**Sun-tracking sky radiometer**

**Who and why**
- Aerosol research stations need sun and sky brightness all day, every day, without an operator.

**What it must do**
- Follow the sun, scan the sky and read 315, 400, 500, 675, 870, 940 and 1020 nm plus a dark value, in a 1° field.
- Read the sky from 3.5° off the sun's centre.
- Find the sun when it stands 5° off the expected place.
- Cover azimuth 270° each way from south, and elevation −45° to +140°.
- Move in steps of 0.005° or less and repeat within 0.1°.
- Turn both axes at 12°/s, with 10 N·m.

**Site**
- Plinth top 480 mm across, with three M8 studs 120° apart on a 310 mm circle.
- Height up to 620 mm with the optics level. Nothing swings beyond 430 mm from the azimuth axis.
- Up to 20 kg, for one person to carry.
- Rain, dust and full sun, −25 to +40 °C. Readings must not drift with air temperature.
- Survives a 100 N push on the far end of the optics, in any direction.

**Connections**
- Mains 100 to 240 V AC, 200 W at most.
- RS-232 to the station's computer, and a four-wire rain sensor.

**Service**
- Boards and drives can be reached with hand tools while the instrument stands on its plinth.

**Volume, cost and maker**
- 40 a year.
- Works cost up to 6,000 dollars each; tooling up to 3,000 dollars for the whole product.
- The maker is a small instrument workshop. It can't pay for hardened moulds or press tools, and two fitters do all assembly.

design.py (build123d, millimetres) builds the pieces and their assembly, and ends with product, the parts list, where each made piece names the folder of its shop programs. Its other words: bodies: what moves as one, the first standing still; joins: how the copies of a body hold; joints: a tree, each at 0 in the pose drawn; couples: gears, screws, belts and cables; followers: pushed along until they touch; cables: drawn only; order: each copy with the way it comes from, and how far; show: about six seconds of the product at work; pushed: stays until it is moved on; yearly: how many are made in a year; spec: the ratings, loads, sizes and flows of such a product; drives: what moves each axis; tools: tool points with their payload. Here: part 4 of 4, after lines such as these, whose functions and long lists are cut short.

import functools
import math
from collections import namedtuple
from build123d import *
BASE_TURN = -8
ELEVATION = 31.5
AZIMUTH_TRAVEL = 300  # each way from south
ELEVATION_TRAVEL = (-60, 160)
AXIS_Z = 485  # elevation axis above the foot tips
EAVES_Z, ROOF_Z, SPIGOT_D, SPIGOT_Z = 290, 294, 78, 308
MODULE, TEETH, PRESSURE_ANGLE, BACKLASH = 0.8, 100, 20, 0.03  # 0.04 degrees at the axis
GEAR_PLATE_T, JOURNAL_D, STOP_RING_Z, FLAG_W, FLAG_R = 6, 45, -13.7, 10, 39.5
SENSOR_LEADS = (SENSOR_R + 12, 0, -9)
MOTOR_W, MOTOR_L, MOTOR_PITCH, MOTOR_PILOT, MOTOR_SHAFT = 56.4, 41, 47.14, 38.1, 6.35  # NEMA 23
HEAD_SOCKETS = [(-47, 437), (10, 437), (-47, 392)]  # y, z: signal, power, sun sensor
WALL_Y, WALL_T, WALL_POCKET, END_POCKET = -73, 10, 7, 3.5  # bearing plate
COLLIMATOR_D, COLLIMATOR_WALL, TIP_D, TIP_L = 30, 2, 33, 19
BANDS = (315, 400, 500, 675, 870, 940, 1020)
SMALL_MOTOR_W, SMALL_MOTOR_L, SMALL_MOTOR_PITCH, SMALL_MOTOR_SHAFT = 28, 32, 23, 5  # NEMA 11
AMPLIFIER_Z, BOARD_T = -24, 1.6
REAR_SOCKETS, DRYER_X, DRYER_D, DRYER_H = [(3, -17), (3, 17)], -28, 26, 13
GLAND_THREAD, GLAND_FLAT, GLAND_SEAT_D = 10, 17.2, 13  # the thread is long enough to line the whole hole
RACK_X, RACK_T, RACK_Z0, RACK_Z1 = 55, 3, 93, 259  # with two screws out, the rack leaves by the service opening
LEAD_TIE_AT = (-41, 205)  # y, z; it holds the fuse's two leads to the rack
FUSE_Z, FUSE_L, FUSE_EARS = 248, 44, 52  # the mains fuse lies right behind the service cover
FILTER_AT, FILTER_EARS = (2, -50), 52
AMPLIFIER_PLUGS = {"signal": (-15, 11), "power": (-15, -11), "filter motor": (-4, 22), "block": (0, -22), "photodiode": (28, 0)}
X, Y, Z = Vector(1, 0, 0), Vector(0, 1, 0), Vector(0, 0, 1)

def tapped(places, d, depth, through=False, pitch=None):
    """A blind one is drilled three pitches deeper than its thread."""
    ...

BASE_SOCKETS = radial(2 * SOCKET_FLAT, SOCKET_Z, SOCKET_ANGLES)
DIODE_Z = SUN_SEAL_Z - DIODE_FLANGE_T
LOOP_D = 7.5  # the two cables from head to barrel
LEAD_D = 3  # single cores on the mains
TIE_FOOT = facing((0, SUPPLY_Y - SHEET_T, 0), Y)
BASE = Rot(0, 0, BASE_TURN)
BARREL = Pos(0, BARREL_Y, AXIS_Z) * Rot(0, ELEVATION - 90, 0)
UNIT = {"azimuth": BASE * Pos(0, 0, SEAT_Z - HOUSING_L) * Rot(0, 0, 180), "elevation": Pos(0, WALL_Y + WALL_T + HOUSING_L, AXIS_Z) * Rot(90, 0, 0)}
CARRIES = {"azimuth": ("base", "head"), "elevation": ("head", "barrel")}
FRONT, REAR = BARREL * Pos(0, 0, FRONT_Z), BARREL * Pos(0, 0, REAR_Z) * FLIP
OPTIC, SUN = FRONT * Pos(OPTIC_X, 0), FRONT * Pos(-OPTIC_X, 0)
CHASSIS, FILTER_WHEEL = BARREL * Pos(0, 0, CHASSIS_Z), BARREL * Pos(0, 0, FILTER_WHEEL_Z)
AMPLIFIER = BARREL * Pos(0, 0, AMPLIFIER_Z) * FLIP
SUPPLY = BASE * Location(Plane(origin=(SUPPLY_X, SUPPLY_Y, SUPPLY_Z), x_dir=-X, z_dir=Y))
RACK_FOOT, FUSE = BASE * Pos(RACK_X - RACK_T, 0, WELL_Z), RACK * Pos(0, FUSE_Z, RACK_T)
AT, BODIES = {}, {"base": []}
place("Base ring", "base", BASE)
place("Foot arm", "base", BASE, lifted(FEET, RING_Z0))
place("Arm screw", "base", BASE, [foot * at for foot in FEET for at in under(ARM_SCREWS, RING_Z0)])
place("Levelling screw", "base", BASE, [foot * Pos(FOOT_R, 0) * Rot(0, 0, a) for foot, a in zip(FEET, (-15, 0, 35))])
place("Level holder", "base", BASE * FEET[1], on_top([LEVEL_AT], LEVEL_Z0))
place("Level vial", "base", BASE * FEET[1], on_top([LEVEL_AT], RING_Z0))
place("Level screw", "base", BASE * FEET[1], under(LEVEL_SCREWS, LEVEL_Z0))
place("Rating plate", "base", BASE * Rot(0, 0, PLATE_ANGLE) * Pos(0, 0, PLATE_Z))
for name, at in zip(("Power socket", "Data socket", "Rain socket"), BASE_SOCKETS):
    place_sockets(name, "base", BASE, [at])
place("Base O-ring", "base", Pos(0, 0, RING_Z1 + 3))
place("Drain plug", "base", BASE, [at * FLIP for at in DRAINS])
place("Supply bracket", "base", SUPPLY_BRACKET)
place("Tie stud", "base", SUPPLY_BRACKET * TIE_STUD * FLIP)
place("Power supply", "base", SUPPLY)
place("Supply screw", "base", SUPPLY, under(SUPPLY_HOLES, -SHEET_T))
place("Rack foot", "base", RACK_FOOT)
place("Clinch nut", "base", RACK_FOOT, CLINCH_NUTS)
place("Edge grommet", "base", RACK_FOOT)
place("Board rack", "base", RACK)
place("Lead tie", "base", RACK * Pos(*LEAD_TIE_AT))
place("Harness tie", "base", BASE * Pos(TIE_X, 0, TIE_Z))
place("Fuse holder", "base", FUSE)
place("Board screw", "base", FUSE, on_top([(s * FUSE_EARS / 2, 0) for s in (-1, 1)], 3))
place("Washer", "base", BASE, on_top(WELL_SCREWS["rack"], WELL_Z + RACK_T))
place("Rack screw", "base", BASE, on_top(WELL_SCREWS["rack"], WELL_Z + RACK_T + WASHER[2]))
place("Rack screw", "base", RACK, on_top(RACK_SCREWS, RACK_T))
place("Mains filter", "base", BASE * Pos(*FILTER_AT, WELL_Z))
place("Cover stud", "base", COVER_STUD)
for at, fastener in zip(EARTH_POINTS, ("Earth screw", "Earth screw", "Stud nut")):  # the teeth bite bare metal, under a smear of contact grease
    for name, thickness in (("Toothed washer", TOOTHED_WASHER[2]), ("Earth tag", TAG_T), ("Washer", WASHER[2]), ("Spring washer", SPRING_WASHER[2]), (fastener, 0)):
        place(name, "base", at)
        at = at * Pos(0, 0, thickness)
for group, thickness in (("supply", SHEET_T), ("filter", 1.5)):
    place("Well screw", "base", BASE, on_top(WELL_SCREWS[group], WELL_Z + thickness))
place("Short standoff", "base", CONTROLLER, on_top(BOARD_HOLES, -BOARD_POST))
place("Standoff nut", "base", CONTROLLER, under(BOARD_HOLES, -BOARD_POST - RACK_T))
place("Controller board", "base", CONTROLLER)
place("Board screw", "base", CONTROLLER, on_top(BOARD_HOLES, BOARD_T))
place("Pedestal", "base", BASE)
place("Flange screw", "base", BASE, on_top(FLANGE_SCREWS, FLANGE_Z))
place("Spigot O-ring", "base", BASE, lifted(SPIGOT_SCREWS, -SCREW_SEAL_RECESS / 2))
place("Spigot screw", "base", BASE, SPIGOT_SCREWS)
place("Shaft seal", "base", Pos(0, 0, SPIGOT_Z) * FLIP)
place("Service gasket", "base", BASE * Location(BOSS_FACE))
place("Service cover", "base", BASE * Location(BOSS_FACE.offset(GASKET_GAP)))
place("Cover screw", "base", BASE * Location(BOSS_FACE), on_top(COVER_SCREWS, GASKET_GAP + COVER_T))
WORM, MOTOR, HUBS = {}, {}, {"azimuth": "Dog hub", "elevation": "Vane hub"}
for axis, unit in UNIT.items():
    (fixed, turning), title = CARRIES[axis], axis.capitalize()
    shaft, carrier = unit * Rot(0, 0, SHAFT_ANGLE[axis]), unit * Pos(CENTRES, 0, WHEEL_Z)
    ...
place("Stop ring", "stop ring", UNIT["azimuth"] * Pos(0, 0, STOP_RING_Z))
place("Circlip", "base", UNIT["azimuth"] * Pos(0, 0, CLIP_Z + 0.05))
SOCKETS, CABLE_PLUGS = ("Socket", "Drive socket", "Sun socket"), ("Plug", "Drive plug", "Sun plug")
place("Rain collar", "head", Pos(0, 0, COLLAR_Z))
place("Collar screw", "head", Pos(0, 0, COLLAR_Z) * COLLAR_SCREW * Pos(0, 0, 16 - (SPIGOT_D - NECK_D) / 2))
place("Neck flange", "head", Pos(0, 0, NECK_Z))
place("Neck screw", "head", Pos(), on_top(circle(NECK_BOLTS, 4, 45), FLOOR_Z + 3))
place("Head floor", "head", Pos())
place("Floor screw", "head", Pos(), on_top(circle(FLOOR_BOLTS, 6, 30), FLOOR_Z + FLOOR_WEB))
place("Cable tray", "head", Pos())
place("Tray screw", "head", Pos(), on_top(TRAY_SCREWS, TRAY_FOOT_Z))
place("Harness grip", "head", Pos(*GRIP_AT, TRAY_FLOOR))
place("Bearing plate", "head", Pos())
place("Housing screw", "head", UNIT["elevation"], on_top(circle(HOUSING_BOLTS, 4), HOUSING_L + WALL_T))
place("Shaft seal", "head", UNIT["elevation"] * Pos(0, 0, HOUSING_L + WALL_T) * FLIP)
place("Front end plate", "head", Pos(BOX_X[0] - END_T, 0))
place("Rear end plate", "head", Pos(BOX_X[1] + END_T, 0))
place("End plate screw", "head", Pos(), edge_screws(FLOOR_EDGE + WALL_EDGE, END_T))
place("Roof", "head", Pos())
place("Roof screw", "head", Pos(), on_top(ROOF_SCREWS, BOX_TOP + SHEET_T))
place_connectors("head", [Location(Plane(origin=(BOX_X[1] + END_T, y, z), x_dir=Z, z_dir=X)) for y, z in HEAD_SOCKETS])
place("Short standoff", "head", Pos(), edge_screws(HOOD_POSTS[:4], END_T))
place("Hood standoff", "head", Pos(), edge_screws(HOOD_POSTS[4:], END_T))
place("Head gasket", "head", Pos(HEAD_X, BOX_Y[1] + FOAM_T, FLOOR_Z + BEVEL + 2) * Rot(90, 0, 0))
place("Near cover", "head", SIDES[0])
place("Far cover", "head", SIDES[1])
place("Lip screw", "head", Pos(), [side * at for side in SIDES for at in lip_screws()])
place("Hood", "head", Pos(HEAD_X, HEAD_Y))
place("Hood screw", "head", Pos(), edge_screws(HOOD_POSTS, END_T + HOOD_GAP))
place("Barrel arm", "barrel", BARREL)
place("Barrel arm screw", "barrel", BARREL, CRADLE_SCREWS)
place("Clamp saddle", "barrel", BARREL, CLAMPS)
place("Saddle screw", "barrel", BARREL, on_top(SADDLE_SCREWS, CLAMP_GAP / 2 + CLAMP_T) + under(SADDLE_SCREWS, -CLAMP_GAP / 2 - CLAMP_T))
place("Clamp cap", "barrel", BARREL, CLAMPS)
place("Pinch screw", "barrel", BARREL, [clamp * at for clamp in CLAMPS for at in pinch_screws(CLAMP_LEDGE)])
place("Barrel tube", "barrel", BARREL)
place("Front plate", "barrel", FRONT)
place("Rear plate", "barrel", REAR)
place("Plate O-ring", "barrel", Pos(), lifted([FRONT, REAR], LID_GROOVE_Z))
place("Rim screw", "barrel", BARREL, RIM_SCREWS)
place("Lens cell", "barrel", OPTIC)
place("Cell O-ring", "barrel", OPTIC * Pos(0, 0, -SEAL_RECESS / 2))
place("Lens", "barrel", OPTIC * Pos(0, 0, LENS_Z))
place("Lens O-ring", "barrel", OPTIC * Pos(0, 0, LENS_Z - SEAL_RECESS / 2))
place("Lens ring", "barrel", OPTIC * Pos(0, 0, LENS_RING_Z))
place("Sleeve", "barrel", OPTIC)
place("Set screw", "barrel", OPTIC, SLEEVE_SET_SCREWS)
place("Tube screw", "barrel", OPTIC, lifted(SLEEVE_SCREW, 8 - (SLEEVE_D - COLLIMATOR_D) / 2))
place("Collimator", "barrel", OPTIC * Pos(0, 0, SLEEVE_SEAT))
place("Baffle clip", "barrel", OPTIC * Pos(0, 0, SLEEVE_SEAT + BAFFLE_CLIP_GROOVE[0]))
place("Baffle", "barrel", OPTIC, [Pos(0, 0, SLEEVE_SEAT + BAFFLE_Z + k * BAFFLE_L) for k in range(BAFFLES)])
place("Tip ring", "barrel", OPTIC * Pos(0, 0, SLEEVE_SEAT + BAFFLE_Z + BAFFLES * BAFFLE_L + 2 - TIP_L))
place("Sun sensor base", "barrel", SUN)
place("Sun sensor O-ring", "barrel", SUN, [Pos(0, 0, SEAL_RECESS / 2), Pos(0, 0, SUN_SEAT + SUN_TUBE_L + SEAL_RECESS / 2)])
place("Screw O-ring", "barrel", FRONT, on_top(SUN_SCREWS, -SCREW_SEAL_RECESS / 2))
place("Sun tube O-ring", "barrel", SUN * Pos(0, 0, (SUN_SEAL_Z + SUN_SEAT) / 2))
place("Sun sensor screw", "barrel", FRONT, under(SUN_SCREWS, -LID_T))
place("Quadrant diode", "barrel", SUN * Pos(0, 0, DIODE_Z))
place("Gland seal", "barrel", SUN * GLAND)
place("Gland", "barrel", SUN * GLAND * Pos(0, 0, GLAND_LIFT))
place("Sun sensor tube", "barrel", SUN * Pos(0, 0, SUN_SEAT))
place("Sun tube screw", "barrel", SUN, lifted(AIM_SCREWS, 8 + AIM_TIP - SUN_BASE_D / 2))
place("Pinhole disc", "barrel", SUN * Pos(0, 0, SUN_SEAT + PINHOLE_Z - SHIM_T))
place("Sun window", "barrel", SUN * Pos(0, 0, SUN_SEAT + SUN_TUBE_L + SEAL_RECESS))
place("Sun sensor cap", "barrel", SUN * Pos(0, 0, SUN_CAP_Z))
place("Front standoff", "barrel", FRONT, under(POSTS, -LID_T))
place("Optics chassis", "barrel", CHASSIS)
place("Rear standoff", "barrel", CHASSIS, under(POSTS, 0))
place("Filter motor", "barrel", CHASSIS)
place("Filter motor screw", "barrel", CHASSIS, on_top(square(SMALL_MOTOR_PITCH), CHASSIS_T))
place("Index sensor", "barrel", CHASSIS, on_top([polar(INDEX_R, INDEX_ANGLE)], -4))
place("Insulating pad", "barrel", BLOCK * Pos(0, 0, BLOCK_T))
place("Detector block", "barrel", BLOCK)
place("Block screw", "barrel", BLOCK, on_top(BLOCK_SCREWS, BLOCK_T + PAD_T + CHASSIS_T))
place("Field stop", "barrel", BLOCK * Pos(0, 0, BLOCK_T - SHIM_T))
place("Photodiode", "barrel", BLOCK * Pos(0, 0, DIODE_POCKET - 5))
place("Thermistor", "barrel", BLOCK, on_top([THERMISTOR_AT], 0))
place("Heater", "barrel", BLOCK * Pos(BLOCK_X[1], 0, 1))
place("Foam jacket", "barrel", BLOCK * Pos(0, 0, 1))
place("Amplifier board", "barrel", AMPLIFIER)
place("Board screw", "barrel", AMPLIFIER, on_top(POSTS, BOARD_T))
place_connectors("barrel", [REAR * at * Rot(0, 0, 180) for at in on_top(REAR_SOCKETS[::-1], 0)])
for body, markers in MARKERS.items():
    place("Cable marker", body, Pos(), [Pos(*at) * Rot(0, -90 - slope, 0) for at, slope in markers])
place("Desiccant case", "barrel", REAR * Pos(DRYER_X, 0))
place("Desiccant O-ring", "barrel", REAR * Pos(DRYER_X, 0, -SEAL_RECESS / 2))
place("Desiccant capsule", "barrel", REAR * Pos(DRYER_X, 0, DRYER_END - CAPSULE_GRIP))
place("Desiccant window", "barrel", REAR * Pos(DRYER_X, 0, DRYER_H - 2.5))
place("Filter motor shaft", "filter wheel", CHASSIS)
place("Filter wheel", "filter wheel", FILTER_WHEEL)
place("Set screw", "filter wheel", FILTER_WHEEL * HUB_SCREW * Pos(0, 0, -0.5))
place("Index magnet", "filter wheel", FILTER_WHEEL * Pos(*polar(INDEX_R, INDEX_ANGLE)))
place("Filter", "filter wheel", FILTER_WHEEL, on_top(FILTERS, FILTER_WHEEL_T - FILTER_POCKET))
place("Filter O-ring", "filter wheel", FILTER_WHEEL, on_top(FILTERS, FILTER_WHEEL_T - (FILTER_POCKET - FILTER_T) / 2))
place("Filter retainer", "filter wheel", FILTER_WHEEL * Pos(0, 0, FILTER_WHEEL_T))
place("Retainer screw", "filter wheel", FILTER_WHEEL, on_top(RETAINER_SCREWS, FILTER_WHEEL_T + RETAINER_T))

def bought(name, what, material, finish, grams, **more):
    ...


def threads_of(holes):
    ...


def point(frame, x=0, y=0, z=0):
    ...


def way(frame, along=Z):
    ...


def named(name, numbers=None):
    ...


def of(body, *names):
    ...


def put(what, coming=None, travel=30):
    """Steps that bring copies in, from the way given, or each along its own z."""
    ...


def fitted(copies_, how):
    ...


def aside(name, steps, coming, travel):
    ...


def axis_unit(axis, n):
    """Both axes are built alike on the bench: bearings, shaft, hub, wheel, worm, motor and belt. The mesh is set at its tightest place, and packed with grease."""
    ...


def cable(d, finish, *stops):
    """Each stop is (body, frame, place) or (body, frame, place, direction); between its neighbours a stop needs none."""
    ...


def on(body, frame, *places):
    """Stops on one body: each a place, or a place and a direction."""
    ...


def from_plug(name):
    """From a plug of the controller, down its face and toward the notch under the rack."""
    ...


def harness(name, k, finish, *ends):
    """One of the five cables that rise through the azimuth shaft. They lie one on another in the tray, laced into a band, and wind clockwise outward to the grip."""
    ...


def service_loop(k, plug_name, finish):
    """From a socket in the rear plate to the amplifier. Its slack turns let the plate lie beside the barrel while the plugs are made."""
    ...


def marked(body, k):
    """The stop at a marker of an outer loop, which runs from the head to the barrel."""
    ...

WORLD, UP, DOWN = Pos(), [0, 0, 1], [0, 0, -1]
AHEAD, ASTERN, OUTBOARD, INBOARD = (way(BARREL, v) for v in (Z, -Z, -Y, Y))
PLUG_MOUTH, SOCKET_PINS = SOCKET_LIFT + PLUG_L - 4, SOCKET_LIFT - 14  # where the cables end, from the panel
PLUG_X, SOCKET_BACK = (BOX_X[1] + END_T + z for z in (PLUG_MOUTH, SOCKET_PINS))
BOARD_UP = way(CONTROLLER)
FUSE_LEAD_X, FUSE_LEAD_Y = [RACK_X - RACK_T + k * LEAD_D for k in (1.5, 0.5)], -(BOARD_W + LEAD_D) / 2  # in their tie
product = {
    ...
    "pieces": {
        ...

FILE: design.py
        **bought("Harness tie", "stand-off cable tie for a 14 mm bundle, post tapped M3", "PA6", "white plastic", 1.2, threads=threads_of(tapped([TIE_FOOT], 3, 10))),
        **bought("Harness grip", "slit grommet for five cables of 4 mm in a row", "rubber EPDM", "black rubber", 2),
        **bought("Lead tie", "cable tie 2.5 wide", "PA6", "white plastic", 0.2, flexible=True),
        **bought("Drain plug", "press-in drain and breather plug with insect gauze, 6 x 3", "brass", "nickel", 0.3),
        **bought("Earth tag", "ring terminal M4 for the earth wire", "copper", "tin", 1),
        **bought("Level vial", "circular bubble level 20 x 8", "acrylic", "black plastic", 3),
        **bought("Lens", "singlet lens 20 mm, plano-convex, f 100 mm, fused silica", "glass", "clear glass", 1.8),
        **bought("Filter", "interference filter 12.5 x 4, one each of " + ", ".join(map(str, BANDS)) + " nm", "glass", "clear glass", 1.2),
        **bought("Sun window", "glass window 22.5 x 2", "glass", "clear glass", 2),
        **bought("Photodiode", "silicon photodiode TO-5 with quartz window, 190 to 1100 nm", "steel", "nickel", 1),
        **bought("Quadrant diode", "silicon quadrant photodiode TO-8, 7.8 mm across, common anode", "steel", "nickel", 3),
        **bought("Index sensor", "Hall switch 5 V, open drain, 5 x 10", "PC", "black plastic", 0.4),
        **bought("Thermistor", "NTC thermistor 10 k, 2 x 5", "epoxy", "black plastic", 0.1),
        **bought("Heater", "foil heater 24 V 10 W with thermal cut-out at 60 C", "silicone", "red rubber", 1),
        **bought("Desiccant capsule", "silica gel capsule with indicator, grip head and one crush ring, 11.2 x 48", "HDPE", "white plastic", 4),
        **bought("Desiccant window", "glass window 19 x 2", "glass", "clear glass", 1.4),
    },
    "bodies": BODIES,
    # Shaft nuts, set screws and the screws of the drives, the neck and the barrel arm get a medium threadlocker; screws that open into the head get sealant.
    "joins": [
        ["Level vial-1", "Level holder-1", "glue"], ["Rating plate-1", "Base ring-1", "glue"],
        ["Shaft seal-1", "Pedestal-1", "press"], ["Shaft seal-2", "Bearing plate-1", "press"],
        *[[f"{a}-{n}", f"{b}-{(n + 1) // 2}", "press"] for a, b in (("Worm bearing inner ring", "Worm shaft"), ("Stop pin", "Gear plate")) for n in (1, 2, 3, 4)],
        *[[pin, shaft, "press"] for pin, shaft in zip(named("Worm pin"), named("Worm shaft"))],
        *[[copy, f"{host}-1", "press"] for name, host in (("Drain plug", "Base ring"), ("Clinch nut", "Rack foot"), ("Tie stud", "Supply bracket")) for copy in named(name)],
        ["Cover stud-1", "Service cover-1", "weld"],  # by capacitor discharge, which leaves no mark outside
        ["Lead tie-1", "Board rack-1", "tie"],
        *[[*pair, "snap"] for plug_name, socket_name in zip(CABLE_PLUGS, SOCKETS) for pair in zip(named(plug_name), named(socket_name))],
        ["Circlip-1", "Gear plate-1", "snap"], ["Baffle clip-1", "Collimator-1", "snap"],
        *[[cap, "Barrel tube-1", "clamp"] for cap in named("Clamp cap")],
        ["Head gasket-1", "Far cover-1", "glue"], ["Index sensor-1", "Optics chassis-1", "glue"], ["Quadrant diode-1", "Sun sensor base-1", "glue"],
        *[[f"{name}-1", "Detector block-1", "glue"] for name in ("Photodiode", "Thermistor", "Heater", "Foam jacket", "Field stop")],
        ["Pinhole disc-1", "Sun sensor tube-1", "glue"], ["Index magnet-1", "Filter wheel-1", "glue"], ["Harness grip-1", "Cable tray-1", "press"],
        # Rain collar, neck and the head's plates are held by their screws; their seams are bedded in a sealant that stays soft, so that they part again
        *[[a, b, "glue"] for a in ("Head floor-1", "Roof-1") for b in ("Front end plate-1", "Rear end plate-1", "Bearing plate-1")],
        *[["Bearing plate-1", f"{end} end plate-1", "glue"] for end in ("Front", "Rear")],
        *[["Neck flange-1", other, "glue"] for other in ("Azimuth shaft-1", "Head floor-1")], ["Rain collar-1", "Azimuth shaft-1", "glue"],
        ["Desiccant window-1", "Desiccant case-1", "glue"], ["Desiccant capsule-1", "Desiccant case-1", "press"],
    ],
    "joints": [
        {"name": "azimuth", "type": "hinge", "on": "base", "moves": "head", "at": [0, 0, SPIGOT_Z], "axis": UP,
         "range": [BASE_TURN - AZIMUTH_TRAVEL, BASE_TURN + AZIMUTH_TRAVEL]},
        {"name": "elevation", "type": "hinge", "on": "head", "moves": "barrel", "at": [0, WALL_Y, AXIS_Z], "axis": [0, 1, 0], "range": [a - ELEVATION for a in ELEVATION_TRAVEL]},
        {"name": "filter wheel", "type": "hinge", "on": "barrel", "moves": "filter wheel", "at": point(CHASSIS), "axis": AHEAD},
        {"name": "stop ring", "type": "hinge", "on": "base", "moves": "stop ring", "at": point(UNIT["azimuth"], z=STOP_RING_Z), "axis": UP},
        *[{"name": f"{axis} {part}", "type": "hinge", "on": CARRIES[axis][0], "moves": f"{axis} {part}", "at": point(frame[axis]), "axis": way(frame[axis])}
          for axis in UNIT for part, frame in (("worm", WORM), ("rotor", MOTOR))],
    ],
    "couples": [
        {"follows": "azimuth worm", "drive": "azimuth", "ratio": -TEETH, "between": ["Worm-1", "Worm wheel-1"]},
        {"follows": "elevation worm", "drive": "elevation", "ratio": TEETH, "between": ["Worm-2", "Worm wheel-2"]},
        *[{"follows": f"{axis} rotor", "drive": f"{axis} worm", "between": [f"Motor pulley-{n}", f"Worm pulley-{n}"], "belt": f"Belt-{n}"} for n, axis in enumerate(UNIT, 1)],
    ],
    "followers": [{"joint": "stop ring", "between": ["Stop ring-1", "Dog hub-1"], "pushed": True}],
    # The worms run in a polyglycol gear grease for -40 to 120 C, renewed yearly; its friction of 0.08 at most gives 35 % with the belt, and they still lock.
    # Half of 0.55 N m, through 1.25 x 100, is then 12 N m; 12 degrees a second are 250 rpm at the motor.
    "drives": [
        *[{"joint": axis, "by": [f"Axis motor-{n}", f"Axis motor shaft-{n}"], "rated": 10, "peak": 15, "speed": 12} for n, axis in enumerate(UNIT, 1)],
        {"joint": "filter wheel", "by": ["Filter motor-1", "Filter motor shaft-1"], "rated": 0.03, "peak": 0.06, "speed": 90},
    ],
    "tools": [{"on": "Tip ring-1", "at": point(AT["Tip ring"][0], z=TIP_L), "payload_kg": 0}],  # the barrel is the whole payload
    # Rails: mains 100-240 V AC, 2 A, from the power socket through the fuse in the live core and the filter to the supply, whose cable has three cores.
    #   The earth wire has its own locked screw in the base ring, on which filter, supply and pedestal stand with bare faces; a second wire bonds the service cover.
    #   24 V, 3.2 A from the supply to the controller; 5 V, 0.5 A from the controller's regulator.
    # Azimuth and elevation motor, 1.5 A a phase: controller drivers A1 and A2, cables "azimuth motor" and "elevation motor".
    # Filter motor, 0.67 A a phase: driver A3; heater, 0.42 A: switch Q1; both by the cable "power" and the outer loop.
    #   A3 has an enable line of its own, and is on only while the wheel turns; the motor's detent holds the wheel, and it doesn't warm the detector.
    # Home sensors: processor inputs, cables "azimuth sensors" and "elevation sensor". Azimuth turns away until its sensor clears, then back to the flag's edge;
    #   elevation turns up if its sensor is covered and down if it is clear, to the vane's edge. The limits are counted in steps, with the hard stops behind them.
    # The harness is torsion-rated cable, 1.1 m of it free between tie and grip: were all the travel twist, that would be 270 degrees a metre; most of it bends the spiral.
    # Sun sensor: four analogue inputs, cable "sun" and the thin outer cable. There is no brake, encoder, fan or stop button.
    "cables": [
        cable(LEAD_D, "brown plastic", *on("base", BASE * BASE_SOCKETS[0], ((-4, 0, SOCKET_PINS), -Z)),
              *on("base", BASE, (66, -27, 52), (61, -41, 76), ((60, -48, 110), Z), ((FUSE_LEAD_X[0], FUSE_LEAD_Y, LEAD_TIE_AT[1]), Z), ((58, -47, 232), Z)), *on("base", FUSE, ((-FUSE_L / 2, 4, 10), X))),
        cable(LEAD_D, "brown plastic", *on("base", FUSE, ((-FUSE_L / 2, -4, 10), -X)),
              *on("base", BASE, ((55, -49, 226), -Z), ((FUSE_LEAD_X[1], FUSE_LEAD_Y, LEAD_TIE_AT[1]), -Z), ((54, -50, 100), -Z), (46, -52, 64), ((FILTER_AT[0] + 19, FILTER_AT[1] - 5, 52), -X))),
        cable(LEAD_D, "blue plastic", *on("base", BASE * BASE_SOCKETS[0], ((0, 3, SOCKET_PINS), -Z)), *on("base", BASE, (52, -36, 48), ((FILTER_AT[0] + 19, FILTER_AT[1] + 5, 50), -X))),
        cable(2, "green plastic", *on("base", BASE * BASE_SOCKETS[0], ((0, -4, SOCKET_PINS), -Z)), *on("base", BASE, (66, -29, 42)), *on("base", AT["Earth tag"][0], ((12, 0, 2), -X))),
        cable(2, "green plastic", *on("base", AT["Earth tag"][1], ((12, 0, 2), X)), *on("base", BASE, (56, 41, 48), (58, 44, 66), (66, 38, 100), (76, 48, 140), (72, 48, 190)),
              *on("base", AT["Earth tag"][2], ((12, 0, 2), -X))),
        cable(5, "brown plastic", *on("base", BASE, ((FILTER_AT[0] - 19, FILTER_AT[1], 50), -X), (-48, -34, 48), (-66, 2, 44), (-64, 31, 52)), *on("base", SUPPLY, ((45.3, -19, 20.5), Y - X))),
        cable(4, "red plastic", *from_plug("supply"), *on("base", BASE, ((RACK_X - 4, 15, 63), -X), (0, 15, 56), (-44, 15, 58), (-63, 30, 74)), *on("base", SUPPLY, ((45.3, 9.5, 19.5), Y - X))),
        cable(4, "grey plastic", *from_plug("data"), *on("base", BASE, (66, -10, 72), (62, 12, 50)), *on("base", BASE * BASE_SOCKETS[1], ((0, 0, SOCKET_PINS), Z))),
        cable(3, "grey plastic", *from_plug("rain"), *on("base", BASE, (62, 36, 80), (50, 56.5, 72), (30, 62, 64), (5, 66, 50), (-22, 62, 44)), *on("base", BASE * BASE_SOCKETS[2], ((0, 0, SOCKET_PINS), Z))),
        cable(4, "black plastic", *from_plug("azimuth motor"), *on("base", BASE, ((RACK_X - 4, -15, 66), -X), (24, -12, 74)), *on("base", MOTOR["azimuth"], ((0, -MOTOR_W / 2 - 2, 8 - MOTOR_L), Y))),
        *[cable(2.5, "blue plastic", *from_plug("azimuth sensors"), *on("base", BASE, ((RACK_X - 4, s * 4, 86), -X), (40, s * 13, 112), (44, s * 15, 141), (43, s * 30, 156)),
                *on("base", AT["Home sensor"][k], (SENSOR_LEADS, -X + Z))) for k, s in enumerate((-1, 1))],
        harness("elevation motor", 0, "black plastic", (72, 28, 396), (76, -10, 410), (70, -46, 450), ((point(MOTOR["elevation"], 0, -MOTOR_W / 2 - 2, 8 - MOTOR_L)[0], -27, point(MOTOR["elevation"], 0, 0, 8 - MOTOR_L)[2]), Y)),
        harness("elevation sensor", 1, "blue plastic", ((66, 62, 398), Y + Z), (40, 74, 416), (-10, 66, 418), (-44, 50, 432), (tuple(point(AT["Home sensor"][2], *SENSOR_LEADS)), X + Z)),
        harness("sun", 2, "grey plastic", ((68, 22, 385), -Y), ((70, -20, 389), -Y), ((SOCKET_BACK, *HEAD_SOCKETS[2]), X)),
        harness("signal", 3, "grey plastic", (64, 26, 408), (66, -18, 425), ((SOCKET_BACK, *HEAD_SOCKETS[0]), X)),
        harness("power", 4, "red plastic", (68, 42, 406), (74, 22, 428), ((SOCKET_BACK, *HEAD_SOCKETS[1]), X)),

        # The signal loop bellies out along y: it has the slack to follow the barrel over the zenith to the end of its travel
        cable(LOOP_D, "black rubber", *on("head", WORLD, ((PLUG_X, *HEAD_SOCKETS[0]), X)), *marked("head", 0),
              *on("head", WORLD, (251, -34, 404), (277, -2, 359), (278, 14, 316), (252, 7, 250), (240, -42, 215)),
              *on("barrel", WORLD, (249, -115, 229), (238, -146, 257), (213, -161, 301)), *marked("barrel", 0), *on("barrel", REAR, ((*REAR_SOCKETS[1], PLUG_MOUTH), -Z))),
        cable(LOOP_D, "black rubber", *on("head", WORLD, ((PLUG_X, *HEAD_SOCKETS[1]), X)), *marked("head", 1),
              *on("head", WORLD, (228, 6, 398), (237, -4, 342), (233, -22, 269), (214, -48, 197), (201, -78, 158)),
              *on("barrel", WORLD, (205, -105, 197), (214, -118, 266), (209, -122, 320)), *marked("barrel", 1), *on("barrel", REAR, ((*REAR_SOCKETS[0], PLUG_MOUTH), -Z))),
        cable(5, "black rubber", *on("head", WORLD, ((PLUG_X, *HEAD_SOCKETS[2]), X), (193, -54, 383), (202, -74, 358), (192, -92, 333), (163, -108, 310), (123, -120, 300), (74, -126, 307)),
              *on("barrel", WORLD, (19, -130, 312), (-32, -134, 331), (-70, -138, 365), (-93, -140, 417), (-108, -140, 455), (-113, -140, 475)), *on("barrel", AT["Gland"][0], ((0, 0, 11), -Z), ((0, 0, -GLAND_THREAD), -Z))),
        *[cable(0.8, "grey plastic" if k else "black plastic", *on("barrel", AT["Gland"][0], ((0, 0.85 * k, -GLAND_THREAD), -Z)), *on("barrel", SUN, ((0, -2 * k, DIODE_Z - 3), Z)))
          for k in range(-2, 3)],
        service_loop(1, "signal", "grey plastic"), service_loop(0, "power", "red plastic"),
        *[cable(1, finish, *on("barrel", AMPLIFIER * Pos(x, 0), ((*AMPLIFIER_PLUGS["filter motor"], BOARD_T + 6), Z), (-2, 28, 14), ((0, 34, BOARD_T + 6), -Z), ((0, 34, -6), -Z)),
                *on("barrel", CHASSIS, ((x, -SMALL_MOTOR_W / 2 - 2, 8 - SMALL_MOTOR_L), Y)))
          for x, finish in ((-3, "black plastic"), (-1, "green plastic"), (1, "red plastic"), (3, "blue plastic"))],
        *[cable(1, finish, *on("barrel", AMPLIFIER, ((x, AMPLIFIER_PLUGS["block"][1], BOARD_T + 6), Z), ((x, -27, 14), -Y), ((x, -33, 6), -Z), ((x, -33, -8), -Z)), *on("barrel", frame, (end, Z)))
          for x, finish, frame, end in (*[(k - 4, "blue plastic", AT["Index sensor"][0], (1.3 * k, 0, 0)) for k in (-1, 0, 1)],
                                        *[(k, "white plastic", AT["Thermistor"][0], (k - 0.5, 0, 0)) for k in (0, 1)],
                                        (4, "red plastic", AT["Heater"][0], (0.5, 6, 0)), (6, "black plastic", AT["Heater"][0], (0.5, 9, 0)))],
        cable(2, "white plastic", *on("barrel", AT["Photodiode"][0], ((0, 0, 0), -Z)),
              *on("barrel", AMPLIFIER, ((18, 13, -12), Y - X / 3), ((5, 33, 0), Z), ((5, 33, 6), Z), (20, 18, 18), ((*AMPLIFIER_PLUGS["photodiode"], BOARD_T + 6), -Z))),
    ],
    "order": [  # "opened": an O-ring is stretched into its groove, and the grommet strip is laid round its notch
        *put("Base ring"), *put("Drain plug", DOWN, 10), *put("Foot arm", DOWN), *put("Arm screw"), *put("Levelling screw", DOWN),
        *aside("level", put("Level holder") + put("Level vial"), DOWN, 20), *put("Level screw"), *put("Rating plate", way(AT["Rating plate"][0], X)),
        *put(of("base", "Socket gasket")), *put("Power socket"), *put("Data socket"), *put("Rain socket"), *put(of("base", "Socket screw")), *fitted(named("Base O-ring"), "opened"),
        *put(named("Toothed washer", (1, 2)), travel=40), *put(named("Earth tag", (1, 2)), travel=40), *put(named("Washer", (3, 4)), travel=40), *put(named("Spring washer", (1, 2)), travel=40),
        *put("Earth screw", travel=40), *put("Mains filter", UP, 40),
        *aside("rack foot", put("Rack foot") + put("Clinch nut", travel=5) + fitted(named("Edge grommet"), "opened"), UP, 40),
        *put(named("Washer", (1, 2)), travel=75), *put(named("Rack screw", (1, 2)), travel=75),
        *aside("supply", put("Supply bracket") + put("Tie stud", way(BASE, Y), 12) + put("Power supply") + put("Supply screw") + put("Harness tie", way(BASE, -Y)), UP, 210), *put("Well screw"),
        *aside("pedestal", [*put("Pedestal"), *aside("azimuth unit", axis_unit("azimuth", 1), DOWN, 310), *put("Spigot O-ring"), *put("Spigot screw", travel=45), *put(["Shaft seal-1"], UP, 55)], UP, 240),
        *put("Flange screw"), *put("Rain collar", UP, 55), *put("Collar screw"), *put("Neck flange"), *put("Neck screw"), *put("Head floor"), *put("Floor screw"),
        *put("Cable tray"), *put("Tray screw"), *put("Harness grip"),
        # The harness is coiled, let down the shaft and tied through the open pedestal; only then does the rack go in.
        *aside("rack", [*put("Board rack"), *put(of("base", "Short standoff")), *put("Standoff nut"), *put("Controller board"), *put("Fuse holder"), *put(of("base", "Board screw")),
                        *fitted(named("Lead tie"), "tied")], BOARD_UP, 45), *put(named("Rack screw", (3, 4))),
        *put("Service gasket"),
        *aside("service cover", [*put("Service cover"), *put("Cover stud"), *put(["Toothed washer-3"]), *put(["Earth tag-3"]), *put(["Washer-5"]), *put(["Spring washer-3"]),
                                 *put("Stud nut")], BOARD_UP, 30), *put("Cover screw"),
        *aside("elevation axis", [*put("Bearing plate"), *aside("elevation unit", axis_unit("elevation", 2), INBOARD, 40), *put("Housing screw"), *put(["Shaft seal-2"], OUTBOARD)], UP, 40),
        *put("Front end plate", [-1, 0, 0]), *put("Rear end plate", [1, 0, 0]), *put("End plate screw"), *put("Roof"), *put("Roof screw"),
        *put(of("head", "Socket gasket")), *put(of("head", *SOCKETS)), *put(of("head", "Socket screw")), *put(of("head", "Short standoff")), *put("Hood standoff"),
        *put("Near cover", OUTBOARD), *aside("far cover", put("Far cover") + put("Head gasket", OUTBOARD), INBOARD, 30), *put("Lip screw"),
        *put("Hood", UP, 190), *put("Hood screw"),
        *put("Barrel arm", OUTBOARD), *put("Barrel arm screw"), *put(["Clamp saddle-1"], AHEAD), *put(["Clamp saddle-2"], ASTERN), *put("Saddle screw"),
        *aside("radiometer", [
            *put("Front plate"), *fitted(["Plate O-ring-1"], "opened"), *put("Cell O-ring"),
            *aside("lens", [*put("Lens cell"), *put("Lens O-ring"), *put("Lens"), *put("Lens ring")], AHEAD, 20),
            *put("Screw O-ring"),
            *aside("sun sensor", [
                *put("Sun sensor base"), *put(["Sun sensor O-ring-1"], ASTERN), *put("Quadrant diode"), *put("Gland seal"), *put("Gland"), *put("Sun tube O-ring"),
                *aside("sun sensor tube", [*put("Sun sensor tube"), *put("Pinhole disc", ASTERN, 55)], AHEAD, 30), *put("Sun tube screw"),
                *aside("sun sensor cap", [*put("Sun sensor cap"), *put("Sun window", ASTERN), *put(["Sun sensor O-ring-2"], ASTERN)], AHEAD, 25)], AHEAD, 40),
            *put("Sun sensor screw"), *put("Front standoff"),
            *aside("optics", [
                *put("Optics chassis"), *put(["Filter motor-1", "Filter motor shaft-1"], ASTERN), *put("Filter motor screw"), *put("Index sensor", ASTERN),
                *aside("detector", [*put("Detector block"), *put("Photodiode", ASTERN), *put("Thermistor", ASTERN), *put("Heater", way(BARREL, X)), *put("Foam jacket", way(BARREL, X)),
                                    *put("Field stop"), *put("Insulating pad")], ASTERN, 40), *put("Block screw"),
                *aside("filters", [*put("Filter wheel"), *put("Index magnet"), *put("Filter"), *put("Filter O-ring"), *put("Filter retainer"), *put("Retainer screw")], AHEAD, 20),
                *put(of("filter wheel", "Set screw"))], ASTERN, 70),
            *put("Rear standoff"), *put("Amplifier board"), *put(of("barrel", "Board screw")), *put("Barrel tube", ASTERN, 130),
            *aside("rear plate", [*put("Rear plate"), *fitted(["Plate O-ring-2"], "opened"), *put(of("barrel", "Socket gasket")), *put(of("barrel", *SOCKETS)), *put(of("barrel", "Socket screw"))], ASTERN, 25),
            *put("Rim screw"), *put("Desiccant O-ring"),
            *aside("desiccant", [*put("Desiccant case"), *put("Desiccant window"), *put("Desiccant capsule", AHEAD, 55)], ASTERN, 50),
            *put("Sleeve", travel=40), *put(of("barrel", "Set screw")),
            *aside("collimator", [*put("Collimator"), *put("Baffle clip", ASTERN, 10), *[step for baffle in named("Baffle") for step in put([baffle], travel=220)], *put("Tip ring")], AHEAD, 30),
            *put("Tube screw")], way(BARREL, X), 70),
        *put("Clamp cap", way(BARREL, X), 50), *put("Pinch screw", travel=50),
        *[step for name in CABLE_PLUGS for step in put(name)], *fitted(named("Cable marker"), "tied"),
    ],
    "show": [
        {"move": {"azimuth": 40, "elevation": 15}, "seconds": 1}, {"move": {"filter wheel": 360}, "seconds": 0.8},
        {"move": {"azimuth": -120}, "seconds": 1.4}, {"move": {"elevation": 110}, "seconds": 1.2}, {"move": {"elevation": -ELEVATION - 30}, "seconds": 1.4},
        {"move": {"azimuth": 0, "elevation": 0}, "seconds": 1.2},
    ],
    "spec": {"grams": 16000, "volts": 230, "watts": 200, "hot": {"Heater-1": 60},
             "loads": [*[{"joint": axis, "newton_metres": 10} for axis in UNIT], {"on": "Tip ring-1", "newtons": 100, "way": way(BARREL, -X), "at": point(AT["Tip ring"][0])}]},
}
